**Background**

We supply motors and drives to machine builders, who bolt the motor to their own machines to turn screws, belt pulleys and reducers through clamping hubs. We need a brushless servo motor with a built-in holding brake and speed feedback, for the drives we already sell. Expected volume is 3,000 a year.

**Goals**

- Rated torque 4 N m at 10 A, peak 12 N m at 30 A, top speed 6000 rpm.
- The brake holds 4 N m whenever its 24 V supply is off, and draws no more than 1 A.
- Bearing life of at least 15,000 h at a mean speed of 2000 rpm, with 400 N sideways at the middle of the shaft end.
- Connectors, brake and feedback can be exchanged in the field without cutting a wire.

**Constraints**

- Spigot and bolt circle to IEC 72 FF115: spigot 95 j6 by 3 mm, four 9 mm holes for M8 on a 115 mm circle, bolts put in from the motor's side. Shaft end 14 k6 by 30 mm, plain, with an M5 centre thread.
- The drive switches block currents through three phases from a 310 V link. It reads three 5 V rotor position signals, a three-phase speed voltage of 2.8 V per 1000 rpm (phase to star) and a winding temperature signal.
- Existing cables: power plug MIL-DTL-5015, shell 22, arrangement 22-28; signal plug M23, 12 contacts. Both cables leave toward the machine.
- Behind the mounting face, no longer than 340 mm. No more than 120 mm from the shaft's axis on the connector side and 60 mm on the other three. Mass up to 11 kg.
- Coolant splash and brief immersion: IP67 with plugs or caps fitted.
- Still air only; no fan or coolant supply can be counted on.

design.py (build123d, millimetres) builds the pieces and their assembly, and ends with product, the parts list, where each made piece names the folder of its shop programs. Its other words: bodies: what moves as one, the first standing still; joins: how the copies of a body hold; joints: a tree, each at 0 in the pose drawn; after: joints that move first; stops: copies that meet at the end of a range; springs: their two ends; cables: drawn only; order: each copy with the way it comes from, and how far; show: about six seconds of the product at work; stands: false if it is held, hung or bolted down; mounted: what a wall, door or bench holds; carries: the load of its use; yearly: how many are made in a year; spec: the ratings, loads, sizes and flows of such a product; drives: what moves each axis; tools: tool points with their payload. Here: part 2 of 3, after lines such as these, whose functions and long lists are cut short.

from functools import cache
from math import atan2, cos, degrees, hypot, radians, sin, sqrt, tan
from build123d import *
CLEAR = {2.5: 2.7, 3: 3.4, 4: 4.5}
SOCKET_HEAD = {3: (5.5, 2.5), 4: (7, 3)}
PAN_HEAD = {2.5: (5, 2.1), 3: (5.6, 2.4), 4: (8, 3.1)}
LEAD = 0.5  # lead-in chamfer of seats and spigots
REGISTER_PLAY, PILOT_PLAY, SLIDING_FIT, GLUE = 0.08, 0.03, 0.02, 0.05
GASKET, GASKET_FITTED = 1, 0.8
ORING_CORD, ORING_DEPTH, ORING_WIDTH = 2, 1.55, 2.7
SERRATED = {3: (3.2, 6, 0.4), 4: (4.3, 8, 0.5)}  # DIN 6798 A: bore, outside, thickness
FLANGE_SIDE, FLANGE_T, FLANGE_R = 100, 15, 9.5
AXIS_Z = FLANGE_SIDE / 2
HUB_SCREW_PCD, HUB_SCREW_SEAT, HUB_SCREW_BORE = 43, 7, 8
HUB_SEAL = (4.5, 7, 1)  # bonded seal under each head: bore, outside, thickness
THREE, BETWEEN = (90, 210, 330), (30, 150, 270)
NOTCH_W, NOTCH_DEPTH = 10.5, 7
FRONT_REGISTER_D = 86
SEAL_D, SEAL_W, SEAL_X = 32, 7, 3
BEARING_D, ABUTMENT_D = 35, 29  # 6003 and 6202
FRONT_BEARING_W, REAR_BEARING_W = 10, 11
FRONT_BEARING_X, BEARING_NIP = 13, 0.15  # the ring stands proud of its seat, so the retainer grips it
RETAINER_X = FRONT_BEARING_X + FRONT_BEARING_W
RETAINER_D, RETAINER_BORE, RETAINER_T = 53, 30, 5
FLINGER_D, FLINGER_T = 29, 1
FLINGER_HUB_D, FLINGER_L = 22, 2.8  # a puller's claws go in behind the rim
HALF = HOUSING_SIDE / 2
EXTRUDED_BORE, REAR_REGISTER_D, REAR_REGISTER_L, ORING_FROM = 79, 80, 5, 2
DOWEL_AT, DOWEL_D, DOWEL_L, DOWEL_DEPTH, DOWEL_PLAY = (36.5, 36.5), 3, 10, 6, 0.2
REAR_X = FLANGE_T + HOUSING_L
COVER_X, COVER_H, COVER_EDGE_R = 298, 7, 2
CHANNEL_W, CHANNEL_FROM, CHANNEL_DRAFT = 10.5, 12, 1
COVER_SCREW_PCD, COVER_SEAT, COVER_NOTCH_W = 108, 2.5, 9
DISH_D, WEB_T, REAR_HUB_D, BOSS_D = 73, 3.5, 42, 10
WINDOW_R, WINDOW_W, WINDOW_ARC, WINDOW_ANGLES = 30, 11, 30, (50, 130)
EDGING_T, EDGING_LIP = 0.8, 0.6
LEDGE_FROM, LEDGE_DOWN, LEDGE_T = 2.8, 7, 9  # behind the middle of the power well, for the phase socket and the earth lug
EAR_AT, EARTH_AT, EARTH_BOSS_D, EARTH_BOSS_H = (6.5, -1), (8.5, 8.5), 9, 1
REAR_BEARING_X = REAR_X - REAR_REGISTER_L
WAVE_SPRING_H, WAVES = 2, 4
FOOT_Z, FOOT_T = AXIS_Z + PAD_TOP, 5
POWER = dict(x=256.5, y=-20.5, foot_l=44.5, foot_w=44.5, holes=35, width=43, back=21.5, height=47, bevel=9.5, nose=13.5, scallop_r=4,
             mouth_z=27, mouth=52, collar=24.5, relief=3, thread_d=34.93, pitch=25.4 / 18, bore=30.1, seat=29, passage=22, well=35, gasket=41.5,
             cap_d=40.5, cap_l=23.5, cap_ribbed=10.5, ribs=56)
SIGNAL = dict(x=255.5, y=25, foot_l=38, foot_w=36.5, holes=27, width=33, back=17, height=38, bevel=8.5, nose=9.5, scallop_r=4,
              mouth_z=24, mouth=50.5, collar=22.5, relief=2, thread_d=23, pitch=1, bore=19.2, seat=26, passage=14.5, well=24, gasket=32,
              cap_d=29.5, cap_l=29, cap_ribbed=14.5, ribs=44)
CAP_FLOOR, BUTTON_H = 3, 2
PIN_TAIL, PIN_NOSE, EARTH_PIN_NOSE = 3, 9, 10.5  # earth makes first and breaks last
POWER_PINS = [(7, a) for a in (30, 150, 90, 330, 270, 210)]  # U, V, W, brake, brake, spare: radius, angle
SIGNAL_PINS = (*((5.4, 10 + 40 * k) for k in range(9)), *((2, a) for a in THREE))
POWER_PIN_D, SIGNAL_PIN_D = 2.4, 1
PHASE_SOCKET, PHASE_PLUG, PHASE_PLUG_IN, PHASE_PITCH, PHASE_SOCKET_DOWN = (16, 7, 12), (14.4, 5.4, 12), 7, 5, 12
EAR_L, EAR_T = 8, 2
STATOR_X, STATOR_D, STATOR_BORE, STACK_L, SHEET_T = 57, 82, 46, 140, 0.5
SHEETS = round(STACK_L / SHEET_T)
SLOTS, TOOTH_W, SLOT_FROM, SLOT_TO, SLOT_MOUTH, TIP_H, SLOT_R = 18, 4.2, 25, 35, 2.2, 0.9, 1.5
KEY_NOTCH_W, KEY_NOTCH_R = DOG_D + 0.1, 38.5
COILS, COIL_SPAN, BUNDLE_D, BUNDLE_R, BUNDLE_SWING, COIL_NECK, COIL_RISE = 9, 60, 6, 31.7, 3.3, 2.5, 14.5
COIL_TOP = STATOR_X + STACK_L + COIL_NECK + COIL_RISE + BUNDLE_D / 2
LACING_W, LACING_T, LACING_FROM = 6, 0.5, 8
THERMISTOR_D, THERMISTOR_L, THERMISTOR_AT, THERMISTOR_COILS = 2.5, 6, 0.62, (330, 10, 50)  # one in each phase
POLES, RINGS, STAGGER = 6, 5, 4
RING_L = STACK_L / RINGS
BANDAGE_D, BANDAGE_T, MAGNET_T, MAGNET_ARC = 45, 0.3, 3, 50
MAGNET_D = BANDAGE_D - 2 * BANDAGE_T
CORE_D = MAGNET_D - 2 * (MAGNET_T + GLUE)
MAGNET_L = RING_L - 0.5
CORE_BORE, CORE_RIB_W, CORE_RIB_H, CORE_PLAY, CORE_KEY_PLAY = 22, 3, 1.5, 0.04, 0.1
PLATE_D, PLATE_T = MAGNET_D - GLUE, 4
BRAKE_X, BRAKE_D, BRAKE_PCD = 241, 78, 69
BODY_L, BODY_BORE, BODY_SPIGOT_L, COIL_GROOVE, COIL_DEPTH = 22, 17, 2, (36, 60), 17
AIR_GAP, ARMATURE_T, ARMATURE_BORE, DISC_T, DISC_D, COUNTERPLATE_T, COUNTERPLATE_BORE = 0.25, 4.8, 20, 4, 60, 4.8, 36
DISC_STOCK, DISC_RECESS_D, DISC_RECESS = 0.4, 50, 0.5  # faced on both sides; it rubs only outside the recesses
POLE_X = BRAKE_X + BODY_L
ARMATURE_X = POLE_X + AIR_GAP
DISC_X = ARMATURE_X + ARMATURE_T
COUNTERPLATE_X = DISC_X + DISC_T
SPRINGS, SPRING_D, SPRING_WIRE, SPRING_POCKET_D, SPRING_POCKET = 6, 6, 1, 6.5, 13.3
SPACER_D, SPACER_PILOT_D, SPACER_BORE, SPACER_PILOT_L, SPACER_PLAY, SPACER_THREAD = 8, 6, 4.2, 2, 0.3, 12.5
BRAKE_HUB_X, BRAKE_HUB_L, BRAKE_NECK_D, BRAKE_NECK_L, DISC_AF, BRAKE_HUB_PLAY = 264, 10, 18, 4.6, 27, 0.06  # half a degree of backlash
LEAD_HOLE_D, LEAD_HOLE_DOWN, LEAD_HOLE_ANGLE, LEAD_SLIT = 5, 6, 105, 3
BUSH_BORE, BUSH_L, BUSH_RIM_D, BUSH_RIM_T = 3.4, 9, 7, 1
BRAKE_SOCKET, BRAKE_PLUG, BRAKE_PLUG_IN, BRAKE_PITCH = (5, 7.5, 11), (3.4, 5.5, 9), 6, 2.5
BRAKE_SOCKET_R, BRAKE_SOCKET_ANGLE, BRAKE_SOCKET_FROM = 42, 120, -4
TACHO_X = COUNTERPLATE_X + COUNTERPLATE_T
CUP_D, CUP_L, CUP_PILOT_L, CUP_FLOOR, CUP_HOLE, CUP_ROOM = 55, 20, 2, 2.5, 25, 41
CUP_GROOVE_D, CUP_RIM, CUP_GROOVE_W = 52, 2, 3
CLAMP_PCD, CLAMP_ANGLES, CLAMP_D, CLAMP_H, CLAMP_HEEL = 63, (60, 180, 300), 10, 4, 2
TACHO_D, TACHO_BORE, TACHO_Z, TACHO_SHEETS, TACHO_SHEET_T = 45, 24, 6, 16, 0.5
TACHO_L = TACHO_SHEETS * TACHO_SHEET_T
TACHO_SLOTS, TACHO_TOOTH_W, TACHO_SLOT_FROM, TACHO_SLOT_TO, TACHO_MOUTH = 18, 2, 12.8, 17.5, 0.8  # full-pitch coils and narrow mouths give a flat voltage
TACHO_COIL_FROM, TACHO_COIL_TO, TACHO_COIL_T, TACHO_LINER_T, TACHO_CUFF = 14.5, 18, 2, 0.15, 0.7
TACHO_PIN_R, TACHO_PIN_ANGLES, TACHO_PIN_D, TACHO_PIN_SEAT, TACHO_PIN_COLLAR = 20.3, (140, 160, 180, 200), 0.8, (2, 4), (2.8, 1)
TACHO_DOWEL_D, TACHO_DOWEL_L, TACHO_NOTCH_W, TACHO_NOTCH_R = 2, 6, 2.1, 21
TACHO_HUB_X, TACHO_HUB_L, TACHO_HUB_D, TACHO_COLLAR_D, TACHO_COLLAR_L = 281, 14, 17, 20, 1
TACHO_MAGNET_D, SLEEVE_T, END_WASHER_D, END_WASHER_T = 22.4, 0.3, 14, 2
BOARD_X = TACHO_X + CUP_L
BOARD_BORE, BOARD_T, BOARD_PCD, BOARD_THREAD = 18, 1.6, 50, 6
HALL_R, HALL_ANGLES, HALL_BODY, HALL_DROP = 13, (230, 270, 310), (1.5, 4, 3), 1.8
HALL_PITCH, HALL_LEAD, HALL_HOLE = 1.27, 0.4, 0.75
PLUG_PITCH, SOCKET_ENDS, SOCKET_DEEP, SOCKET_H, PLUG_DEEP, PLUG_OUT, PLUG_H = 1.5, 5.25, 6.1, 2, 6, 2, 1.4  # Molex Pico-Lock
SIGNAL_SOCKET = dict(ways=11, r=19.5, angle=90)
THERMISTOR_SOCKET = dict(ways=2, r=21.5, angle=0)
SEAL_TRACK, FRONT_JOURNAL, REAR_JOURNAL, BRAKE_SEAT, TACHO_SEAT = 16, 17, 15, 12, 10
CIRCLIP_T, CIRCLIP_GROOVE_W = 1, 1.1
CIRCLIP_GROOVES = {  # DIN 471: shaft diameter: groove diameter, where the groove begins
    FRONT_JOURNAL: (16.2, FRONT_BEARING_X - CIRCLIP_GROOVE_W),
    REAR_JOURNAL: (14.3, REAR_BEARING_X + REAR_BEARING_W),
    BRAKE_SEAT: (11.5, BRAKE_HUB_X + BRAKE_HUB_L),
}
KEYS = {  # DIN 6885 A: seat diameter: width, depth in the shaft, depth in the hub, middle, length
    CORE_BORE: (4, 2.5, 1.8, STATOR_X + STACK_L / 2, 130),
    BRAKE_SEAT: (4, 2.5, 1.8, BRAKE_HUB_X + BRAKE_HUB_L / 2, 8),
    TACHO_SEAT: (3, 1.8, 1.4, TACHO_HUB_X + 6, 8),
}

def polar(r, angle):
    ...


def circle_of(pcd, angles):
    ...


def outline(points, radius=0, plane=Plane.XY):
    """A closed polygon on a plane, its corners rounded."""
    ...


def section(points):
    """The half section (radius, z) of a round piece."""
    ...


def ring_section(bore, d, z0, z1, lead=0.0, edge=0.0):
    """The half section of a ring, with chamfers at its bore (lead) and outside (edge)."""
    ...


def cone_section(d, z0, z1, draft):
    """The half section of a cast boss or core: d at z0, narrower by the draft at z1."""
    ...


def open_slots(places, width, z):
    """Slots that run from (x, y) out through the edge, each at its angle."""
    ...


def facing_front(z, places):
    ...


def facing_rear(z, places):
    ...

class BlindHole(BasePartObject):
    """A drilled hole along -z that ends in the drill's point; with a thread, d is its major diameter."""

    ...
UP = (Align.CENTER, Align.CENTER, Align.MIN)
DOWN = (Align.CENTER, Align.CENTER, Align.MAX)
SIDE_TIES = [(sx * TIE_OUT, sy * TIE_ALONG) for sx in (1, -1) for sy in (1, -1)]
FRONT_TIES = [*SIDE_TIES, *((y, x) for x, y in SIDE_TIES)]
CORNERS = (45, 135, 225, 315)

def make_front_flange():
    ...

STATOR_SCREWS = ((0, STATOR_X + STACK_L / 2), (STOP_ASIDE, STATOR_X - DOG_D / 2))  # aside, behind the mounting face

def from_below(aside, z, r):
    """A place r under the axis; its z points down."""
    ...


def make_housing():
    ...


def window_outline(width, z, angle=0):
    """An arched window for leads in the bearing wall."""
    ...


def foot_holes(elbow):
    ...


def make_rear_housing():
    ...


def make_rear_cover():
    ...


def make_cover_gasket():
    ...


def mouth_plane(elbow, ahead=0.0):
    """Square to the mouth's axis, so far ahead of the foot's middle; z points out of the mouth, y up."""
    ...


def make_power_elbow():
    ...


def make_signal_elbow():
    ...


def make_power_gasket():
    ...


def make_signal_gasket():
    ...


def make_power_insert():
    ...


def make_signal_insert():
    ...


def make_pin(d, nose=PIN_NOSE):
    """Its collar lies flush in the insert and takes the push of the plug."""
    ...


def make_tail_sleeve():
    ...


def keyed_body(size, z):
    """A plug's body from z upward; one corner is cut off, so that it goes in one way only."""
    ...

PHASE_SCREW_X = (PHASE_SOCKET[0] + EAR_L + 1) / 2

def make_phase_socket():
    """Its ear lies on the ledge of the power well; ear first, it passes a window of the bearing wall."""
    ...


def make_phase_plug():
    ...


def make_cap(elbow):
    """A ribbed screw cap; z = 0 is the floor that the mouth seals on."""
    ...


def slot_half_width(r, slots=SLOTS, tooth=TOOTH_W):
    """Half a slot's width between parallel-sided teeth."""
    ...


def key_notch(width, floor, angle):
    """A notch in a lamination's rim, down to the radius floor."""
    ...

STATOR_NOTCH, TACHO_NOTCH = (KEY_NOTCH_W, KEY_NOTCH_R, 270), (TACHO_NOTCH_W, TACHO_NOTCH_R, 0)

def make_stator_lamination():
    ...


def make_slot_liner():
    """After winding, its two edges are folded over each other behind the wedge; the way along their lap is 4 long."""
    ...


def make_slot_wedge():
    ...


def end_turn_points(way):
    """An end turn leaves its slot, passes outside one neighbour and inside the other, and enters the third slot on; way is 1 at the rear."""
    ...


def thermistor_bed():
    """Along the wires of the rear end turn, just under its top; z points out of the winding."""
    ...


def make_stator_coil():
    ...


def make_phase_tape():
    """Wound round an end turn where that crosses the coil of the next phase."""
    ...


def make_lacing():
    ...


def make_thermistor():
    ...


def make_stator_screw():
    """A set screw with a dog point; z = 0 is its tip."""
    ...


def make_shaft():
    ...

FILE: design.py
def core_outline():
    with BuildSketch() as sketch:
        Circle(CORE_D / 2)
        with PolarLocations(CORE_D / 2, POLES, 180 / POLES):
            RectangleRounded(2 * CORE_RIB_H, CORE_RIB_W, 0.5)
    return sketch.sketch


def keyway(seat, play=0.0):
    width, _, depth, _, _ = KEYS[seat]
    with BuildSketch() as sketch:
        Rectangle(seat / 2 + depth, width + play, align=(Align.MIN, Align.CENTER))
    return sketch.sketch


KEYWAY_ANGLES = [90 + (k - RINGS // 2) * (360 / POLES + STAGGER) for k in range(RINGS)]


def core_keyways():
    """Each is a pole and the stagger from the last, so every ring goes on the one key by a keyway of its own."""
    with BuildSketch() as sketch:
        way = keyway(CORE_BORE, CORE_KEY_PLAY)
        with Locations([Rot(0, 0, angle) for angle in KEYWAY_ANGLES]):
            add(way)
        fillet([v for v in sketch.vertices() if hypot(v.X, v.Y) > CORE_BORE / 2], 0.3)
    return sketch.sketch


def make_rotor_core():
    with BuildPart() as core:
        extrude(core_outline(), RING_L)
        extrude(core_keyways(), RING_L, mode=Mode.SUBTRACT)
        revolve(section([(0, 0), (CORE_BORE / 2 + LEAD, 0), (CORE_BORE / 2, LEAD), (CORE_BORE / 2, RING_L), (0, RING_L)]), Axis.Z, mode=Mode.SUBTRACT)
    return core.part


def make_rotor_magnet():
    with BuildPart() as magnet:
        face = ring_section(MAGNET_D - 2 * MAGNET_T, MAGNET_D, (RING_L - MAGNET_L) / 2, (RING_L + MAGNET_L) / 2)
        revolve(face.rotate(Axis.Z, -MAGNET_ARC / 2), Axis.Z, MAGNET_ARC)
    return magnet.part


def make_balancing_plate():
    with BuildPart() as plate:
        revolve(ring_section(CORE_BORE, PLATE_D, 0, PLATE_T, 0.3, 0.3), Axis.Z)
    return plate.part


def make_bandage():
    with BuildPart() as bandage:
        revolve(ring_section(MAGNET_D, BANDAGE_D, 1 - PLATE_T, STACK_L + PLATE_T - 1), Axis.Z)
    return bandage.part


def make_bearing_retainer():
    with BuildPart() as plate:
        with BuildSketch():
            Circle(RETAINER_D / 2)
            Circle(RETAINER_BORE / 2, mode=Mode.SUBTRACT)
        extrude(amount=RETAINER_T)
        with Locations(circle_of(HUB_SCREW_PCD, THREE)):
            Hole(2)  # M4
    return plate.part


FLINGER_BORE = SEAL_TRACK - 0.03
FLINGER_BACK = [(FLINGER_HUB_D / 2 - 0.3, FLINGER_L), (FLINGER_HUB_D / 2, FLINGER_L - 0.3), (FLINGER_HUB_D / 2, FLINGER_T), (FLINGER_D / 2, FLINGER_T)]
FLINGER_INSIDE = [(FLINGER_BORE / 2 + 0.3, FLINGER_L), (FLINGER_BORE / 2, FLINGER_L - 0.3), (FLINGER_BORE / 2, 0)]


def make_flinger():
    with BuildPart() as flinger:
        revolve(section([*FLINGER_BACK, (FLINGER_D / 2, 0.3), (FLINGER_D / 2 - 0.3, 0), *FLINGER_INSIDE[::-1]]), Axis.Z)
    return flinger.part


# ================================================================ Brake

SPRING_ANGLES = [k * 360 / SPRINGS for k in range(SPRINGS)]
PILOT_HOLE, BODY_SPIGOT_R = SPACER_PILOT_L + 0.5, (ABUTMENT_D - PILOT_PLAY) / 2
BODY_BACK = [(BODY_SPIGOT_R - LEAD, -BODY_SPIGOT_L), (BODY_SPIGOT_R, LEAD - BODY_SPIGOT_L), (BODY_SPIGOT_R, 0), (BRAKE_D / 2 - LEAD, 0), (BRAKE_D / 2, LEAD)]
BODY_RIM = [(BRAKE_D / 2 - LEAD, BODY_L), (BRAKE_D / 2, BODY_L - LEAD)]


def make_brake_body():
    with BuildPart() as body:
        revolve(section([(BODY_BORE / 2, -BODY_SPIGOT_L), *BODY_BACK, *BODY_RIM[::-1], (BODY_BORE / 2, BODY_L)]), Axis.Z)
        revolve(ring_section(*COIL_GROOVE, BODY_L - COIL_DEPTH, BODY_L), Axis.Z, mode=Mode.SUBTRACT)
        with Locations(facing_rear(BODY_L, circle_of(BRAKE_PCD, SPRING_ANGLES))):
            Cylinder(SPRING_POCKET_D / 2, SPRING_POCKET, align=DOWN, mode=Mode.SUBTRACT)
        with Locations(circle_of(BRAKE_PCD, THREE)):
            Hole(CLEAR[4] / 2)
        with Locations(facing_rear(BODY_L, circle_of(BRAKE_PCD, BETWEEN))):
            BlindHole(4, SPACER_THREAD, thread=True)
            Cylinder(SPACER_PILOT_D / 2, PILOT_HOLE, align=DOWN, mode=Mode.SUBTRACT)
        # The coil's leads drop through a slit into their hole
        with Locations(Rot(0, 0, LEAD_HOLE_ANGLE) * Pos(COIL_GROOVE[1] / 2 - 1, 0, BODY_L - LEAD_HOLE_DOWN)):
            Cylinder(LEAD_HOLE_D / 2, BRAKE_D / 2, rotation=(0, 90, 0), align=UP, mode=Mode.SUBTRACT)
            Box(BRAKE_D / 2, LEAD_SLIT, LEAD_HOLE_DOWN, align=(Align.MIN, Align.CENTER, Align.MIN), mode=Mode.SUBTRACT)
    return body.part


def make_brake_coil():
    with BuildPart() as coil:
        revolve(ring_section(COIL_GROOVE[0] + 0.2, COIL_GROOVE[1] - 0.2, BODY_L - COIL_DEPTH, BODY_L - 0.5, 0.5, 0.5), Axis.Z)
    return coil.part


def make_lead_bush():
    r, big, rim = BUSH_BORE / 2, LEAD_HOLE_D / 2 + 0.05, BUSH_RIM_D / 2
    with BuildPart() as bush:
        revolve(section([(r, -BUSH_L), (big - 0.3, -BUSH_L), (big, 1 - BUSH_L), (big, 0), (rim, 0), (rim, BUSH_RIM_T), (r, BUSH_RIM_T)]), Axis.Z)
    return bush.part


BRAKE_PLUG_Z = BRAKE_SOCKET_FROM + BRAKE_SOCKET[2] - BRAKE_PLUG_IN


def make_brake_socket():
    """It stands outside the brake's rim, its mouth to the rear; z = 0 is where its ear lies on the counterplate."""
    reach = BRAKE_SOCKET_R - BRAKE_PCD / 2
    with BuildPart() as socket:
        with Locations((0, 0, BRAKE_SOCKET_FROM)):
            Box(*BRAKE_SOCKET, align=UP)
        with BuildSketch():
            Rectangle(reach, BRAKE_SOCKET[1], align=(Align.MAX, Align.CENTER))
            with Locations((-reach, 0)):
                Circle(BRAKE_SOCKET[1] / 2)
                Circle(CLEAR[3] / 2, mode=Mode.SUBTRACT)
        extrude(amount=EAR_T)
        add(keyed_body(BRAKE_PLUG, BRAKE_PLUG_Z), mode=Mode.SUBTRACT)
    return socket.part


def make_brake_plug():
    with BuildPart() as plug:
        add(keyed_body(BRAKE_PLUG, BRAKE_PLUG_Z))
        with Locations((-BRAKE_PLUG[0] / 2, 0, BRAKE_PLUG_Z + BRAKE_PLUG_IN + 0.4)):
            Box(3, 3, 2.4, align=UP)  # latch
    return plug.part


def rim_notches(angles):
    return open_slots([(*polar(BRAKE_PCD / 2, a), a) for a in angles], SPACER_D + SPACER_PLAY, 0)


def make_brake_armature():
    """Three notches ride on the spacers, and three clear the heads of the mounting screws."""
    with BuildPart() as armature:
        with BuildSketch():
            Circle(BRAKE_D / 2)
            Circle(ARMATURE_BORE / 2, mode=Mode.SUBTRACT)
            add(rim_notches((*BETWEEN, *THREE)), mode=Mode.SUBTRACT)
        extrude(amount=ARMATURE_T)
    return armature.part


def counterplate_blank(bore):
    """The mounting screws and their key pass through its notches."""
    with BuildPart() as plate:
        with BuildSketch():
            Circle(BRAKE_D / 2)
            Circle(bore / 2, mode=Mode.SUBTRACT)
            add(rim_notches(THREE), mode=Mode.SUBTRACT)
        extrude(amount=COUNTERPLATE_T)
    return plate.part


COUNTERPLATE_TAPS = [*circle_of(CLAMP_PCD, CLAMP_ANGLES), polar(BRAKE_PCD / 2, BRAKE_SOCKET_ANGLE)]


def make_brake_counterplate():
    with BuildPart() as plate:
        add(counterplate_blank(COUNTERPLATE_BORE))
        with Locations(facing_front(0, circle_of(BRAKE_PCD, BETWEEN))):
            CounterBoreHole(CLEAR[4] / 2, SPACER_PILOT_D / 2, PILOT_HOLE)
        with Locations(COUNTERPLATE_TAPS):
            Hole(1.5)  # M3
    return plate.part


@cache
def disc_moulding():
    bottom, top, web = -DISC_STOCK, DISC_T + DISC_STOCK, DISC_T - 2 * DISC_RECESS
    with BuildPart() as disc:
        revolve(cone_section(DISC_D, bottom, top, 1.5), Axis.Z)
        revolve(cone_section(DISC_RECESS_D, top, DISC_T - DISC_RECESS, 30), Axis.Z, mode=Mode.SUBTRACT)
        revolve(cone_section(DISC_RECESS_D, bottom, DISC_RECESS, 30), Axis.Z, mode=Mode.SUBTRACT)
        with BuildSketch(Plane.XY.offset(DISC_RECESS + web)):
            RegularPolygon((DISC_AF - DISC_STOCK) / 2, 6, major_radius=False)
        extrude(amount=web, dir=(0, 0, -1), taper=1, mode=Mode.SUBTRACT)
    return disc.part


def make_brake_disc():
    with BuildPart() as disc:
        add(disc_moulding())
        Box(2 * DISC_D, 2 * DISC_D, DISC_T, align=UP, mode=Mode.INTERSECT)
        with BuildSketch():
            RegularPolygon(DISC_AF / 2, 6, major_radius=False)
        extrude(amount=DISC_T, mode=Mode.SUBTRACT)
    return disc.part


BRAKE_HUB_AF, BRAKE_HUB_R = DISC_AF - BRAKE_HUB_PLAY, DISC_AF / 2 + 1.7
BRAKE_HUB_NECK = [(BRAKE_NECK_D / 2 - LEAD, 0), (BRAKE_NECK_D / 2, LEAD), (BRAKE_NECK_D / 2, BRAKE_NECK_L), (DISC_AF / 2 - LEAD, BRAKE_NECK_L), (BRAKE_HUB_R, BRAKE_NECK_L + 0.6)]


def make_brake_hub():
    """Its neck reaches into the armature, and its hexagon, led in by a cone, drives the disc."""
    r = BRAKE_SEAT / 2
    with BuildPart() as hub:
        revolve(section([(r, 0.3), (r + 0.3, 0), *BRAKE_HUB_NECK, (BRAKE_HUB_R, BRAKE_HUB_L), (r, BRAKE_HUB_L)]), Axis.Z)
        with BuildSketch():
            RegularPolygon(BRAKE_HUB_AF / 2, 6, major_radius=False)
            add(keyway(BRAKE_SEAT), mode=Mode.SUBTRACT)
        extrude(amount=BRAKE_HUB_L, mode=Mode.INTERSECT)
    return hub.part


SPACER_L, SPACER_PILOT_R = AIR_GAP + ARMATURE_T + DISC_T, SPACER_PILOT_D / 2 - 0.05
SPACER_END = [(SPACER_PILOT_R - 0.3, -SPACER_PILOT_L), (SPACER_PILOT_R, 0.3 - SPACER_PILOT_L), (SPACER_PILOT_R, 0), (SPACER_D / 2, 0)]
SPACER_OUTLINE = [*SPACER_END, *((r, SPACER_L - z) for r, z in reversed(SPACER_END))]


def make_brake_spacer():
    with BuildPart() as spacer:
        revolve(section([(SPACER_BORE / 2, -SPACER_PILOT_L), *SPACER_OUTLINE, (SPACER_BORE / 2, SPACER_L + SPACER_PILOT_L)]), Axis.Z)
    return spacer.part


SPRING_FITTED = SPRING_POCKET + AIR_GAP


def make_brake_spring():
    with BuildPart() as spring:
        revolve(ring_section(SPRING_D - 2 * SPRING_WIRE, SPRING_D, 0, SPRING_FITTED), Axis.Z)
    return spring.part


# ================================================================ Tachogenerator

CUP_PILOT_R = (COUNTERPLATE_BORE - PILOT_PLAY) / 2
CUP_OUTSIDE = [(CUP_PILOT_R - 0.3, -CUP_PILOT_L), (CUP_PILOT_R, 0.3 - CUP_PILOT_L), (CUP_PILOT_R, 0), (CUP_D / 2, 0)]
CUP_INSIDE = [(TACHO_D / 2 + LEAD, CUP_L), (TACHO_D / 2 + GLUE / 2, CUP_L - LEAD), (TACHO_D / 2 + GLUE / 2, TACHO_Z), (CUP_ROOM / 2, TACHO_Z), (CUP_ROOM / 2, CUP_FLOOR),
              (CUP_HOLE / 2, CUP_FLOOR), (CUP_HOLE / 2, -CUP_PILOT_L)]
TACHO_DOWEL = Pos(TACHO_NOTCH_R + 0.3, 0, TACHO_Z + TACHO_L / 2) * Rot(0, 90, 0)  # it clocks the stack to the board


def make_tacho_housing():
    with BuildPart() as cup:
        revolve(section([*CUP_OUTSIDE, (CUP_D / 2, CUP_L - 0.3), (CUP_D / 2 - 0.3, CUP_L), *CUP_INSIDE]), Axis.Z)
        revolve(ring_section(CUP_GROOVE_D, CUP_D + 1, CUP_RIM, CUP_RIM + CUP_GROOVE_W), Axis.Z, mode=Mode.SUBTRACT)
        with Locations(facing_rear(CUP_L, circle_of(BOARD_PCD, BETWEEN))):
            BlindHole(2.5, BOARD_THREAD, thread=True)
        with Locations(TACHO_DOWEL):
            Cylinder(TACHO_DOWEL_D / 2, CUP_D / 2, align=UP, mode=Mode.SUBTRACT)
    return cup.part


def make_servo_clamp():
    """A lever: its heel stands on the brake's counterplate, its toe on the rim of the tacho housing, and the screw pulls between them."""
    with BuildPart() as clamp:
        Cylinder(CLAMP_D / 2, CLAMP_H, align=UP)
        with Locations((-CLAMP_PCD / 2, 0)):
            Cylinder(CUP_D / 2 + 0.3, CUP_RIM, align=UP, mode=Mode.SUBTRACT)
            Cylinder((CLAMP_PCD + CLAMP_D) / 2 - CLAMP_HEEL, 0.5, align=UP, mode=Mode.SUBTRACT)
        Hole(1.6)
    return clamp.part


TACHO_SLOT_ANGLES = [HALL_ANGLES[0] + k * 360 / TACHO_SLOTS for k in range(TACHO_SLOTS)]
TACHO_PIN_PLACES = circle_of(2 * TACHO_PIN_R, TACHO_PIN_ANGLES)


def tacho_slot(start, less=0.0):
    """The winding room of a slot on +x, from start outward, less a lining."""
    side = [(x, slot_half_width(x, TACHO_SLOTS, TACHO_TOOTH_W) - less) for x in (start, TACHO_SLOT_TO - less)]
    return outline([*((x, -y) for x, y in side), *reversed(side)], 0.5 - less)


def tacho_slot_punch():
    with BuildSketch() as sketch:
        add(tacho_slot(TACHO_SLOT_FROM))
        with Locations((TACHO_BORE / 2, 0)):
            Rectangle(2, TACHO_MOUTH)
    return sketch.sketch


def make_tacho_lamination():
    with BuildPart() as sheet:
        with BuildSketch():
            Circle(TACHO_D / 2)
            Circle(TACHO_BORE / 2, mode=Mode.SUBTRACT)
            punch = tacho_slot_punch()
            with PolarLocations(0, TACHO_SLOTS, TACHO_SLOT_ANGLES[0]):
                add(punch, mode=Mode.SUBTRACT)
            with Locations(TACHO_PIN_PLACES):
                Circle(TACHO_PIN_SEAT[0] / 2, mode=Mode.SUBTRACT)
            add(key_notch(*TACHO_NOTCH), mode=Mode.SUBTRACT)
        extrude(amount=TACHO_SHEET_T)
    return sheet.part


def make_tacho_liner():
    """It stands out at both ends, so that no wire touches a punched edge."""
    with BuildPart() as liner:
        with BuildSketch(Plane.XY.offset(-TACHO_CUFF)):
            add(tacho_slot(TACHO_SLOT_FROM))
            add(tacho_slot(TACHO_SLOT_FROM + TACHO_LINER_T, TACHO_LINER_T), mode=Mode.SUBTRACT)
            with Locations((TACHO_SLOT_FROM, 0)):
                Rectangle(1, TACHO_MOUTH, mode=Mode.SUBTRACT)
        extrude(amount=TACHO_L + 2 * TACHO_CUFF)
    return liner.part


def make_tacho_pin():
    """A terminal in a PTFE bush; z = 0 is the stack's rear face, and its tip is soldered in the board."""
    (seat_d, seat_l), (collar_d, collar_h) = TACHO_PIN_SEAT, TACHO_PIN_COLLAR
    r, bush, tip = TACHO_PIN_D / 2, seat_d / 2 + 0.02, CUP_L - TACHO_Z - TACHO_L + BOARD_T + 0.8
    with BuildPart() as pin:
        revolve(section([(0, -seat_l), (bush - 0.2, -seat_l), (bush, 0.5 - seat_l), (bush, 0), (collar_d / 2, 0), (collar_d / 2, collar_h), (r, collar_h),
                         (r, tip - 0.5), (r / 2, tip), (0, tip)]), Axis.Z)
    return pin.part


def make_tacho_winding():
    """Nine coils in star, each over three slots; their four ends are wrapped round the terminals."""
    rear = TACHO_L + TACHO_CUFF
    with BuildPart() as winding:
        with BuildSketch(Plane.XY.offset(-TACHO_CUFF)):
            side = tacho_slot(TACHO_COIL_FROM, TACHO_LINER_T)
            with PolarLocations(0, TACHO_SLOTS, TACHO_SLOT_ANGLES[0]):
                add(side)
        extrude(amount=TACHO_L + 2 * TACHO_CUFF)
        for z in (-TACHO_CUFF - TACHO_COIL_T, rear):
            revolve(ring_section(2 * TACHO_COIL_FROM - 0.2, 2 * TACHO_COIL_TO, z, z + TACHO_COIL_T, 0.4, 0.4), Axis.Z)
        with BuildSketch(Plane.XY.offset(rear + TACHO_COIL_T / 2 - 0.3)):
            with Locations([Rot(0, 0, angle) * Pos(TACHO_PIN_R, 0) for angle in TACHO_PIN_ANGLES]):
                Rectangle(TACHO_PIN_R - TACHO_COIL_TO + 0.5, 0.4, align=(Align.MAX, Align.CENTER))
                Circle(TACHO_PIN_D / 2 + 0.3)
                Circle((TACHO_PIN_D + GLUE) / 2, mode=Mode.SUBTRACT)
        extrude(amount=0.6)
    return winding.part


TACHO_HUB_OUTLINE = [(TACHO_COLLAR_D / 2, 0), (TACHO_COLLAR_D / 2, TACHO_COLLAR_L), ((TACHO_HUB_D - GLUE) / 2, TACHO_COLLAR_L), ((TACHO_HUB_D - GLUE) / 2, TACHO_HUB_L - 0.3), (TACHO_HUB_D / 2 - 0.3, TACHO_HUB_L)]


def make_tacho_hub():
    r = TACHO_SEAT / 2
    with BuildPart() as hub:
        revolve(section([(r, 0.3), (r + 0.3, 0), *TACHO_HUB_OUTLINE, (r, TACHO_HUB_L)]), Axis.Z)
        extrude(keyway(TACHO_SEAT), TACHO_HUB_L, mode=Mode.SUBTRACT)
    return hub.part


def make_tacho_magnet():
    with BuildPart() as magnet:
        revolve(ring_section(TACHO_HUB_D, TACHO_MAGNET_D, TACHO_COLLAR_L, TACHO_HUB_L), Axis.Z)
    return magnet.part


def make_diffuser_sleeve():
    with BuildPart() as sleeve:
        revolve(ring_section(TACHO_MAGNET_D + GLUE, TACHO_MAGNET_D + 2 * SLEEVE_T, TACHO_COLLAR_L, TACHO_HUB_L), Axis.Z)
    return sleeve.part


def make_hall_board():
    with BuildPart() as board:
        with BuildSketch():
            Circle(CUP_D / 2)
            Circle(BOARD_BORE / 2, mode=Mode.SUBTRACT)
            with Locations(circle_of(BOARD_PCD, BETWEEN)):
                Circle(CLEAR[2.5] / 2, mode=Mode.SUBTRACT)
            with Locations(TACHO_PIN_PLACES):
                Circle(TACHO_PIN_D / 2 + 0.1, mode=Mode.SUBTRACT)
            with Locations([Rot(0, 0, a) * Pos(HALL_R, k * HALL_PITCH) for a in HALL_ANGLES for k in (-1, 0, 1)]):
                Circle(HALL_HOLE / 2, mode=Mode.SUBTRACT)
        extrude(amount=BOARD_T)
    return board.part


def make_hall_sensor():
    """Flat TO-92; z = 0 is the board's underside. Its head stands behind a slot of the tachogenerator, beside the magnet's overhang."""
    with BuildPart() as sensor:
        with Locations((0, 0, -HALL_DROP)):
            Box(*HALL_BODY, align=DOWN)
            with GridLocations(1, HALL_PITCH, 1, 3):
                Box(HALL_LEAD, HALL_LEAD, HALL_DROP + BOARD_T + 0.8, align=UP)
    return sensor.part


def board_plug_body(ways):
    """It lies along x, and its leads leave toward +x."""
    return Solid.make_box(PLUG_DEEP, ways * PLUG_PITCH + 1, PLUG_H).moved(Pos(SOCKET_DEEP / 2 + PLUG_OUT - PLUG_DEEP, -(ways * PLUG_PITCH + 1) / 2, (SOCKET_H - PLUG_H) / 2))


def make_board_socket(ways):
    with BuildPart() as socket:
        Box(SOCKET_DEEP, (ways - 1) * PLUG_PITCH + SOCKET_ENDS, SOCKET_H, align=UP)
        add(board_plug_body(ways), mode=Mode.SUBTRACT)
    return socket.part


def make_board_plug(ways):
    with BuildPart() as plug:
        add(board_plug_body(ways))
        with Locations((SOCKET_DEEP / 2 + PLUG_OUT / 2 + 0.1, 0, SOCKET_H / 2)):
            Box(PLUG_OUT - 0.6, ways * PLUG_PITCH + 3, PLUG_H - 0.4)  # a latch at each side
    return plug.part


# ================================================================ Standard parts

def make_socket_screw(d, length):
    head, key = SOCKET_HEAD[d]
    tip = 0.12 * d
    with BuildPart() as screw:
        revolve(section([(0, -length), (d / 2 - tip, -length), (d / 2, tip - length), (d / 2, 0), (head / 2, 0), (head / 2, 0.9 * d), (head / 2 - 0.1 * d, d), (0, d)]), Axis.Z)
        with BuildSketch(Plane.XY.offset(d)):
            RegularPolygon(key / 2, 6, major_radius=False)
        extrude(amount=-0.55 * d, mode=Mode.SUBTRACT)
    return screw.part


def make_pan_screw(d, length):
    head, high = PAN_HEAD[d]
    tip = 0.12 * d
    with BuildPart() as screw:
        revolve(section([(0, -length), (d / 2 - tip, -length), (d / 2, tip - length), (d / 2, 0), (head / 2, 0), (head / 2, high), (0, high)]), Axis.Z)
        fillet(screw.edges().group_by(Axis.Z)[-1], 0.55 * high)
        with BuildSketch(Plane.XY.offset(high)):
            Rectangle(d, 0.22 * d)
            Rectangle(0.22 * d, d)
        extrude(amount=-0.55 * high, mode=Mode.SUBTRACT)
    return screw.part


def make_washer(bore, d, thick):
    with BuildPart() as washer:
        revolve(ring_section(bore, d, 0, thick), Axis.Z)
    return washer.part


def make_dowel(d, length):
    with BuildPart() as dowel:
        Cylinder(d / 2, length, align=UP)
        chamfer(dowel.edges().filter_by(GeomType.CIRCLE), 0.3)
    return dowel.part


def bearing_split(bore):
    return bore + 0.32 * (BEARING_D - bore)


def ball_circle(bore):
    return (BEARING_D + bore) / 2


def ball_d(bore):
    return 0.28 * (BEARING_D - bore)


def make_inner_ring(bore, width):
    with BuildPart() as ring:
        revolve(ring_section(bore, bearing_split(bore), 0, width, lead=0.3), Axis.Z)
        with Locations((0, 0, width / 2)):
            Torus(ball_circle(bore) / 2, ball_d(bore) / 2 + 0.02, mode=Mode.SUBTRACT)
    return ring.part


def make_outer_ring(bore, width):
    with BuildPart() as ring:
        revolve(ring_section(bearing_split(bore) + 0.1, BEARING_D, 0, width, edge=0.3), Axis.Z)
        with Locations((0, 0, width / 2)):
            Torus(ball_circle(bore) / 2, ball_d(bore) / 2)  # the row of balls
    return ring.part

def make_shaft_seal():
    """Its open side and main lip face outward, at z = 0, so that water and suction press the lip on; a second lip keeps grease under it."""
    r, big, web = SEAL_TRACK / 2, SEAL_D / 2 + 0.04, SEAL_W - 1.8
    lips = [(r + 0.6, SEAL_W), (r - 0.1, SEAL_W - 0.4), (r + 0.9, web), (r + 0.9, web - 1), (r - 0.15, 2.2), (r + 0.8, 1)]
    with BuildPart() as seal:
        revolve(section([(big - 1.8, 0), (big, 0), (big, SEAL_W - LEAD), (big - LEAD, SEAL_W), *lips, (r + 2.4, 1), (r + 2.4, web), (big - 1.8, web)]), Axis.Z)
    return seal.part


def make_oring(bore):
    with BuildPart() as ring:
        Torus((bore + ORING_CORD) / 2, ORING_CORD / 2)
    return ring.part


def make_circlip(d):
    r = CIRCLIP_GROOVES[d][0] / 2
    with BuildPart() as clip:
        with BuildSketch():
            with Locations((0, -0.5)):
                Circle(r + 1.7)
            with Locations((-2, r + 1.3), (2, r + 1.3)):
                Circle(1.6)
                Circle(0.8, mode=Mode.SUBTRACT)
            Circle(r, mode=Mode.SUBTRACT)
            Rectangle(1, d, align=(Align.CENTER, Align.MIN), mode=Mode.SUBTRACT)
        extrude(amount=CIRCLIP_T)
    return clip.part


def make_key(seat):
    width, depth, _, _, length = KEYS[seat]
    with BuildPart() as key:
        with BuildSketch(Plane((0, seat / 2 - depth, 0), x_dir=(0, 0, 1), z_dir=(0, 1, 0))):
            SlotOverall(length, width)
        extrude(amount=width)
    return key.part


def make_wave_spring():
    """Waves of 0.4 strip at their working height, drawn 0.1 into the bearing and into its seat; it has a gap, and clings to the bore."""
    thick, swing = 0.4, (WAVE_SPRING_H - 0.4) / 2 + 0.1
    rims = [Edge.make_spline([Vector(*polar(d / 2, a), (WAVE_SPRING_H - thick) / 2 + swing * cos(radians(WAVES * a))) for a in range(35, 386, 5)])
            for d in (ABUTMENT_D + 0.9, BEARING_D + SLIDING_FIT + 0.04)]
    with BuildPart() as spring:
        add(Solid.extrude(Face.make_surface_from_curves(*rims), (0, 0, thick)))
    return spring.part


def make_window_edging():
    """A U-section laid round the edge of a lead window."""
    with BuildPart() as edging:
        extrude(window_outline(WINDOW_W + 0.2, 0), WEB_T, dir=(0, 0, 1))
        for z in (-EDGING_T, WEB_T):
            extrude(window_outline(WINDOW_W + 2 * EDGING_LIP, z), EDGING_T, dir=(0, 0, 1))
        extrude(window_outline(WINDOW_W - 2 * EDGING_T, -EDGING_T), WEB_T + 2 * EDGING_T, dir=(0, 0, 1), mode=Mode.SUBTRACT)
    return edging.part


LUG_T, LUG_REACH, LUG_BARREL, LUG_H = 0.8, 6.5, 3.6, 8


def make_earth_lug():
    """A ring with its barrel bent upright."""
    with BuildPart() as lug:
        with BuildSketch():
            Circle(4)
            Rectangle(LUG_REACH, LUG_BARREL - 0.6, align=(Align.MAX, Align.CENTER))
            Circle(2.15, mode=Mode.SUBTRACT)
        extrude(amount=LUG_T)
        with Locations((-LUG_REACH, 0)):
            Cylinder(LUG_BARREL / 2, LUG_H, align=UP)
    return lug.part


# ================================================================ Places

def on_axis(x, angle=0):
    """The frame of a piece on the shaft's axis, x behind the mounting face."""
    return Plane((x, 0, AXIS_Z), x_dir=(0, 1, 0), z_dir=(1, 0, 0)).location * Rot(0, 0, angle)


def on_pad(elbow, up=0.0):
    return Pos(elbow["x"], elbow["y"], FOOT_Z + up)


def in_mouth(elbow, ahead):
    return on_pad(elbow) * mouth_plane(elbow, ahead).location


def pin_places(elbow, pins):
    return [in_mouth(elbow, elbow["seat"]) * Pos(*polar(*p)) for p in pins]


def on_board(socket):
    return on_axis(BOARD_TOP, socket["angle"]) * Pos(socket["r"], 0)


COIL_ANGLES = [90 + k * 360 / COILS for k in range(COILS)]
RING_ANGLES = [90 - angle for angle in KEYWAY_ANGLES]
MAGNET_PLACES = [(STATOR_X + k * RING_L, angle + pole * 360 / POLES) for k, angle in enumerate(RING_ANGLES) for pole in range(POLES)]
FRONT_END_TURN = Pos(0, 0, STACK_L) * Rot(180, 0, 0)
THERMISTORS = [on_axis(STATOR_X, angle) * thermistor_bed() for angle in THERMISTOR_COILS]
FOOT_SCREWS = [on_pad(elbow, FOOT_T) * Pos(*hole) for elbow in (POWER, SIGNAL) for hole in foot_holes(elbow)]
COVER_SCREWS = [on_axis(COVER_X) * place for place in facing_rear(COVER_SEAT, circle_of(COVER_SCREW_PCD, CORNERS))]
HUB_SEATS = [on_axis(0) * place for place in facing_front(HUB_SCREW_SEAT, circle_of(HUB_SCREW_PCD, THREE))]
SEATED = (GASKET_FITTED - GASKET) / 2  # a gasket is drawn at its free thickness
BOARD_TOP = BOARD_X + BOARD_T
EARTH_SEAT = on_pad(POWER, EARTH_BOSS_H - LEDGE_DOWN) * Pos(*EARTH_AT)
PHASE_SEAT = on_pad(POWER, -PHASE_SOCKET_DOWN) * Pos(EAR_AT[0] - PHASE_SCREW_X, EAR_AT[1])
BRAKE_SOCKET_SEAT = on_axis(TACHO_X, BRAKE_SOCKET_ANGLE) * Pos(BRAKE_SOCKET_R, 0)

if __name__ == "__main__":
    lamination, liner, wedge, coil, lacing = make_stator_lamination(), make_slot_liner(), make_slot_wedge(), make_stator_coil(), make_lacing()
    tape, thermistor, stator_screw = make_phase_tape(), make_thermistor(), make_stator_screw()
    core, magnet, plate = make_rotor_core(), make_rotor_magnet(), make_balancing_plate()
    spacer, spring, clamp, sensor = make_brake_spacer(), make_brake_spring(), make_servo_clamp(), make_hall_sensor()
    tacho_lamination, tacho_liner, tacho_pin = make_tacho_lamination(), make_tacho_liner(), make_tacho_pin()
    power_pin, signal_pin, tail_sleeve = make_pin(POWER_PIN_D), make_pin(SIGNAL_PIN_D), make_tail_sleeve()
    tie_screw, hub_screw, brake_screw, spacer_screw, cover_screw = (make_socket_screw(4, length) for length in (20, 22, 35, 25, 12))
    hub_seal, edging, foot_washer, serrated_washer = make_washer(*HUB_SEAL), make_window_edging(), make_washer(*SERRATED[3]), make_washer(*SERRATED[4])
    clamp_screw, foot_screw, board_screw, ear_screw = make_socket_screw(3, 8), make_pan_screw(3, 12), make_pan_screw(2.5, 6), make_pan_screw(3, 8)
    assembly = Compound(children=[
        on_axis(FLANGE_T) * make_housing(),  # Housing-1
        on_axis(0) * make_front_flange(),  # Front flange-1
        on_axis(REAR_X) * make_rear_housing(),  # Rear housing-1
        on_axis(COVER_X - GASKET_FITTED + SEATED) * make_cover_gasket(),  # Cover gasket-1
        on_axis(COVER_X) * make_rear_cover(),  # Rear cover-1
        on_axis(FLANGE_T + ORING_FROM + ORING_WIDTH / 2) * make_oring(FRONT_REGISTER_D),  # Front O-ring-1
        on_axis(REAR_X - ORING_DEPTH / 2) * make_oring(REAR_REGISTER_D),  # Rear O-ring-1
        on_axis(REAR_X - DOWEL_DEPTH + LEAD) * Pos(*DOWEL_AT) * make_dowel(DOWEL_D, DOWEL_L),  # Dowel-1
        *[on_axis(0) * place * tie_screw for place in facing_front(NOTCH_DEPTH, FRONT_TIES)],  # Housing screw
        *[on_axis(REAR_X) * place * tie_screw for place in facing_rear(CHANNEL_FROM, SIDE_TIES)],  # Housing screw
        *[place * serrated_washer for place in COVER_SCREWS],  # Cover washer
        *[place * Pos(0, 0, SERRATED[4][2]) * cover_screw for place in COVER_SCREWS],  # Cover screw
        *[on_axis(STATOR_X + k * SHEET_T) * lamination for k in range(SHEETS)],  # Stator lamination
        *[on_axis(STATOR_X, k * 360 / SLOTS) * liner for k in range(SLOTS)],  # Slot liner
        *[on_axis(STATOR_X, k * 360 / SLOTS) * wedge for k in range(SLOTS)],  # Slot wedge
        *[on_axis(STATOR_X, angle) * coil for angle in COIL_ANGLES],  # Stator coil
        *[on_axis(x) * lacing for x in (STATOR_X - COIL_NECK - LACING_FROM - LACING_W, STATOR_X + STACK_L + COIL_NECK + LACING_FROM)],  # Lacing
        *[on_axis(STATOR_X, angle) * end * tape for end in (FRONT_END_TURN, Pos()) for angle in COIL_ANGLES],  # Phase tape
        *[place * thermistor for place in THERMISTORS],  # Thermistor
        *[on_axis(0) * from_below(aside, x, KEY_NOTCH_R) * stator_screw for aside, x in STATOR_SCREWS],  # Stator screw
        on_axis(0) * make_shaft(),  # Shaft-1
        on_axis(KEYS[CORE_BORE][3]) * make_key(CORE_BORE),  # Rotor key-1
        *[on_axis(x) * plate for x in (STATOR_X - PLATE_T, STATOR_X + STACK_L)],  # Balancing plate
        *[on_axis(STATOR_X + k * RING_L, angle) * core for k, angle in enumerate(RING_ANGLES)],  # Rotor core
        *[on_axis(x, angle) * magnet for x, angle in MAGNET_PLACES],  # Rotor magnet
        on_axis(STATOR_X) * make_bandage(),  # Bandage-1
        on_axis(FRONT_BEARING_X) * make_inner_ring(FRONT_JOURNAL, FRONT_BEARING_W),  # Front bearing inner ring-1
        on_axis(FRONT_BEARING_X) * make_outer_ring(FRONT_JOURNAL, FRONT_BEARING_W),  # Front bearing outer ring-1
        on_axis(REAR_BEARING_X) * make_inner_ring(REAR_JOURNAL, REAR_BEARING_W),  # Rear bearing inner ring-1
        on_axis(REAR_BEARING_X) * make_outer_ring(REAR_JOURNAL, REAR_BEARING_W),  # Rear bearing outer ring-1
        on_axis(FRONT_BEARING_X - CIRCLIP_T) * make_circlip(FRONT_JOURNAL),  # Front circlip-1
        on_axis(CIRCLIP_GROOVES[REAR_JOURNAL][1]) * make_circlip(REAR_JOURNAL),  # Rear circlip-1
        on_axis(REAR_BEARING_X + REAR_BEARING_W) * make_wave_spring(),  # Wave spring-1
        on_axis(RETAINER_X) * make_bearing_retainer(),  # Bearing retainer-1
        *[place * hub_seal for place in HUB_SEATS],  # Hub seal
        *[place * Pos(0, 0, HUB_SEAL[2]) * hub_screw for place in HUB_SEATS],  # Hub screw
        on_axis(SEAL_X) * make_shaft_seal(),  # Shaft seal-1
        on_axis(0) * make_flinger(),  # Flinger-1
        on_axis(KEYS[BRAKE_SEAT][3]) * make_key(BRAKE_SEAT),  # Brake key-1
        on_axis(BRAKE_HUB_X, 90) * make_brake_hub(),  # Brake hub-1
        on_axis(CIRCLIP_GROOVES[BRAKE_SEAT][1]) * make_circlip(BRAKE_SEAT),  # Brake circlip-1
        on_axis(BRAKE_X) * make_brake_body(),  # Brake body-1
        on_axis(BRAKE_X) * make_brake_coil(),  # Brake coil-1
        on_axis(POLE_X - LEAD_HOLE_DOWN, LEAD_HOLE_ANGLE) * Pos(BRAKE_D / 2, 0) * Rot(0, 90, 0) * make_lead_bush(),  # Lead bush-1
        *[on_axis(POLE_X - SPRING_POCKET) * Pos(*at) * spring for at in circle_of(BRAKE_PCD, SPRING_ANGLES)],  # Brake spring
        *[on_axis(POLE_X) * Pos(*at) * spacer for at in circle_of(BRAKE_PCD, BETWEEN)],  # Brake spacer
        on_axis(ARMATURE_X) * make_brake_armature(),  # Brake armature-1
        on_axis(DISC_X, 90) * make_brake_disc(),  # Brake disc-1
        on_axis(COUNTERPLATE_X) * make_brake_counterplate(),  # Brake counterplate-1
        *[on_axis(TACHO_X) * Pos(*at) * spacer_screw for at in circle_of(BRAKE_PCD, BETWEEN)],  # Spacer screw
        *[on_axis(POLE_X) * Pos(*at) * brake_screw for at in circle_of(BRAKE_PCD, THREE)],  # Brake screw
        on_axis(KEYS[TACHO_SEAT][3]) * make_key(TACHO_SEAT),  # Tacho key-1
        on_axis(TACHO_HUB_X, 90) * make_tacho_hub(),  # Tacho hub-1
        on_axis(TACHO_HUB_X) * make_tacho_magnet(),  # Tacho magnet-1
        on_axis(TACHO_HUB_X) * make_diffuser_sleeve(),  # Diffuser sleeve-1
        on_axis(TACHO_HUB_X + TACHO_HUB_L) * make_washer(4.3, END_WASHER_D, END_WASHER_T),  # Tacho washer-1
        on_axis(TACHO_HUB_X + TACHO_HUB_L + END_WASHER_T) * make_socket_screw(4, 12),  # Tacho screw-1
        on_axis(TACHO_X) * make_tacho_housing(),  # Tacho housing-1
        *[on_axis(TACHO_X + TACHO_Z + k * TACHO_SHEET_T) * tacho_lamination for k in range(TACHO_SHEETS)],  # Tacho lamination
        on_axis(TACHO_X) * TACHO_DOWEL * make_dowel(TACHO_DOWEL_D, TACHO_DOWEL_L),  # Tacho dowel-1
        *[on_axis(TACHO_X + TACHO_Z, angle) * tacho_liner for angle in TACHO_SLOT_ANGLES],  # Tacho liner
        *[on_axis(TACHO_X + TACHO_Z + TACHO_L) * Pos(*at) * tacho_pin for at in TACHO_PIN_PLACES],  # Tacho pin
        on_axis(TACHO_X + TACHO_Z) * make_tacho_winding(),  # Tacho winding-1
        *[on_axis(TACHO_X, angle) * Pos(CLAMP_PCD / 2, 0) * clamp for angle in CLAMP_ANGLES],  # Servo clamp
        *[on_axis(TACHO_X + CLAMP_H) * Pos(*at) * clamp_screw for at in circle_of(CLAMP_PCD, CLAMP_ANGLES)],  # Clamp screw
        on_axis(BOARD_X) * make_hall_board(),  # Hall board-1
        *[on_axis(BOARD_X, angle) * Pos(HALL_R, 0) * sensor for angle in HALL_ANGLES],  # Hall sensor
        on_board(SIGNAL_SOCKET) * make_board_socket(SIGNAL_SOCKET["ways"]),  # Board socket-1
        on_board(SIGNAL_SOCKET) * make_board_plug(SIGNAL_SOCKET["ways"]),  # Board plug-1
        on_board(THERMISTOR_SOCKET) * make_board_socket(THERMISTOR_SOCKET["ways"]),  # Thermistor socket-1
        on_board(THERMISTOR_SOCKET) * make_board_plug(THERMISTOR_SOCKET["ways"]),  # Thermistor plug-1
        *[on_axis(BOARD_TOP) * Pos(*at) * board_screw for at in circle_of(BOARD_PCD, BETWEEN)],  # Board screw
        EARTH_SEAT * make_earth_lug(),  # Earth lug-1
        EARTH_SEAT * Pos(0, 0, LUG_T) * serrated_washer,  # Earth washer-1
        EARTH_SEAT * Pos(0, 0, LUG_T + SERRATED[4][2]) * make_pan_screw(4, 8),  # Earth screw-1
        *[on_axis(REAR_BEARING_X, angle) * edging for angle in WINDOW_ANGLES],  # Window edging
        BRAKE_SOCKET_SEAT * make_brake_socket(),  # Brake socket-1
        BRAKE_SOCKET_SEAT * make_brake_plug(),  # Brake plug-1
        PHASE_SEAT * make_phase_socket(),  # Phase socket-1
        PHASE_SEAT * make_phase_plug(),  # Phase plug-1
        on_axis(TACHO_X + EAR_T, BRAKE_SOCKET_ANGLE) * Pos(BRAKE_PCD / 2, 0) * ear_screw,  # Socket screw-1
        on_pad(POWER, EAR_T - LEDGE_DOWN) * Pos(*EAR_AT) * ear_screw,  # Socket screw-2
        on_pad(POWER, SEATED - GASKET_FITTED) * make_power_gasket(),  # Power gasket-1
        on_pad(SIGNAL, SEATED - GASKET_FITTED) * make_signal_gasket(),  # Signal gasket-1
        on_pad(POWER) * make_power_elbow(),  # Power elbow-1
        on_pad(SIGNAL) * make_signal_elbow(),  # Signal elbow-1
        *[place * foot_washer for place in FOOT_SCREWS],  # Elbow washer
        *[place * Pos(0, 0, SERRATED[3][2]) * foot_screw for place in FOOT_SCREWS],  # Elbow screw
        in_mouth(POWER, POWER["seat"]) * make_power_insert(),  # Power insert-1
        in_mouth(SIGNAL, SIGNAL["seat"]) * make_signal_insert(),  # Signal insert-1
        *[place * power_pin for place in pin_places(POWER, POWER_PINS)],  # Power pin
        in_mouth(POWER, POWER["seat"]) * make_pin(POWER_PIN_D, EARTH_PIN_NOSE),  # Earth pin-1
        *[place * tail_sleeve for place in pin_places(POWER, POWER_PINS)],  # Tail sleeve
        *[place * signal_pin for place in pin_places(SIGNAL, SIGNAL_PINS)],  # Signal pin
        in_mouth(POWER, POWER["mouth"]) * make_cap(POWER),  # Power cap-1
        in_mouth(SIGNAL, SIGNAL["mouth"]) * make_cap(SIGNAL),  # Signal cap-1
    ])


# ================================================================ Wiring: points are (x, y, height over the axis), each with its heading

AHEAD, ASTERN, RISING, FALLING = (-1, 0, 0), (1, 0, 0), (0, 0, 1), (0, 0, -1)
PHASE_D, BRAKE_LEAD_D, SIGNAL_D = 2.3, 1.4, 0.9  # 1.5, 0.5 and 0.14 mm2, PTFE
LINK_D, CORD_D, BEAD_LANE = 2, 0.8, 28.5


def wire(d, finish, *stops):
    return {"d": d, "finish": finish, "through": [["frame", [round(x, 2), round(y, 2), round(AXIS_Z + h, 2)], [round(v, 3) for v in way]] for (x, y, h), way in stops]}


def spot(place, *at):
    point = (place * Pos(*at)).position
    return point.X, point.Y, point.Z - AXIS_Z


def from_pin(elbow, pin, down, bend):
    """From a pin's tail into the elbow, and round a bend down its well at x = down."""
    x, y, h = spot(in_mouth(elbow, elbow["seat"]), *polar(*pin), -PIN_TAIL)
    return [((x, y, h), ASTERN), ((down - bend, y, h), ASTERN), ((down, y, h - bend), FALLING)]


def on_coil(angle, step):
    """The point on top of a coil's rear end turn, so many steps from its first slot."""
    u, v, z = end_turn_points(1)[step]
    return spot(on_axis(STATOR_X, angle), u, v, z + BUNDLE_D / 2)


def round_stator(x, r, angle, way, rise=0.0):
    return (x, *polar(r, angle)), (rise, *polar(way, angle + 90))


def coil_link(start, end, lane, up):
    """A sleeved link from the crown of one coil round to that of another."""
    way = 1 if end > start else -1
    between = [round_stator(COIL_TOP + up, lane, a, way) for a in range(start + 30 * way, end - 29 * way, 30 * way)]
    return wire(LINK_D, "white plastic", round_stator(COIL_TOP, BUNDLE_R, start, way, 0.6), *between, round_stator(COIL_TOP, BUNDLE_R, end, way, -0.6))


def phase_way(k, z):
    return spot(PHASE_SEAT, (k - 1) * PHASE_PITCH, 0, z), FALLING


def phase_supply(k, colour):
    """From the pin down into the plug."""
    plug = phase_way(k, PHASE_SOCKET[2] - PHASE_PLUG_IN + PHASE_PLUG[2])
    return wire(PHASE_D, colour, *from_pin(POWER, POWER_PINS[k], plug[0][0], 8), plug)


def phase_lead(k, colour, *stops):
    """From the socket over the brake's edge, and through the window to the winding."""
    return wire(PHASE_D, colour, phase_way(k, 0), *stops)


def in_window(r, angle, way=0.0):
    return (REAR_BEARING_X + WEB_T / 2, *polar(r, angle)), (-1, *polar(way, angle + 90))


def brake_supply(pin, side, down, well, lane, colour):
    """Down the well beside the phase socket, along the roof, and round into the brake's plug."""
    back, y, h = spot(BRAKE_SOCKET_SEAT, 0, side * BRAKE_PITCH / 2, BRAKE_PLUG_Z + BRAKE_PLUG[2])
    across = (y - lane[0], h - lane[1])
    turn = ((back + hypot(*across) / 2, y - across[0] / 2, h - across[1] / 2), (0, *across))
    return wire(BRAKE_LEAD_D, colour, *from_pin(POWER, pin, down, 5), ((well, lane[0], 62), FALLING), ((well, lane[0], lane[1] + 5), FALLING), ((well + 5, *lane), ASTERN),
                ((back, *lane), ASTERN), turn, ((back, y, h), AHEAD))


def brake_lead(side, colour):
    """Out of the coil, through the bush, and under the roof to the socket."""
    hole, out = on_axis(POLE_X - LEAD_HOLE_DOWN, LEAD_HOLE_ANGLE) * Pos(0, 0.8 * side), (0, *polar(1, LEAD_HOLE_ANGLE))
    return wire(BRAKE_LEAD_D, colour, (spot(hole, COIL_GROOVE[1] / 2 - 0.1, 0), out), (spot(hole, BRAKE_D / 2, 0), out),
                (spot(hole, BRAKE_D / 2 + 4.5, 3, 4.3 - 0.3 * side), (1, *polar(0.8, LEAD_HOLE_ANGLE + 100))), (spot(BRAKE_SOCKET_SEAT, 0, side * BRAKE_PITCH / 2, BRAKE_SOCKET_FROM), ASTERN))


def plug_way(socket, k):
    return spot(on_board(socket), SOCKET_DEEP / 2 + PLUG_OUT, ((socket["ways"] - 1) / 2 - k) * PLUG_PITCH, SOCKET_H / 2)


def board_lead(k):
    """The higher a pin, the further back its lead goes down the well; then it runs under the roof, and down into the board's plug."""
    rank = sorted(SIGNAL_PINS, key=lambda pin: polar(*pin)[1]).index(SIGNAL_PINS[k])
    down, lane, h = SIGNAL["x"] - 6 + 1.1 * rank, 17 + 1.3 * k, 41 + k % 2
    x, y, _ = end = plug_way(SIGNAL_SOCKET, k)
    return wire(SIGNAL_D, "grey plastic", *from_pin(SIGNAL, SIGNAL_PINS[k], down, 4), ((down, lane, h + 5), FALLING), ((down + 5, lane, h), ASTERN), ((268, lane, h), ASTERN),
                ((x - 6, y, h), ASTERN), ((x, y, h - 6), FALLING), (end, FALLING))


def at_bead(k, end, way, rise):
    """Where a lead leaves a thermistor."""
    x, y, h = spot(THERMISTORS[k], end * THERMISTOR_L / 3, 0, THERMISTOR_D / 2)
    return (x, y, h), (rise, *polar(way, degrees(atan2(h, y)) + 90))


def bead_link(k):
    return wire(SIGNAL_D, "white plastic", at_bead(k, 1, 1, 1), round_stator(COIL_TOP + 3.5, BEAD_LANE, THERMISTOR_COILS[k] + 30, 1), at_bead(k + 1, -1, 1, -1))


def thermistor_lead(k, *from_bead):
    """Through the window, along the brake, and round into the thermistors' plug."""
    lane, (x, y, h) = (28.5 - 1.2 * k, 30 + 1.2 * k), plug_way(THERMISTOR_SOCKET, k)
    return wire(SIGNAL_D, "white plastic", *from_bead, ((REAR_BEARING_X + WEB_T / 2, *polar(WINDOW_R + 1, 45 + 4 * k)), ASTERN), ((BRAKE_X + 2, *lane), ASTERN), ((TACHO_X - 4, *lane), ASTERN),
                ((TACHO_X + 7, 34 - 1.5 * k, 16), (0.4, 0.2, -1)), ((x - 4, y + 7.5, h), ASTERN), ((x, y + 3.5, h), (0, -1, 0)), ((x, y, h), (0, -1, 0)))


def cap_button(elbow):
    """From the neck of a cap's button, down over its rim."""
    return [((elbow["x"] - elbow["mouth"] - CAP_FLOOR - 0.5, elbow["y"], FOOT_Z - AXIS_Z + elbow["mouth_z"] - drop), FALLING) for drop in (1.5, 4)]


def cord_screw(elbow, side):
    return (elbow["x"] - elbow["holes"] / 2 - 2.8, elbow["y"] + side * elbow["holes"] / 2, FOOT_Z - AXIS_Z + FOOT_T + 1), ASTERN


KNOT = (190, -22, HALF + 1.5)
LUG_END = spot(EARTH_SEAT, -LUG_REACH, 0, LUG_H)
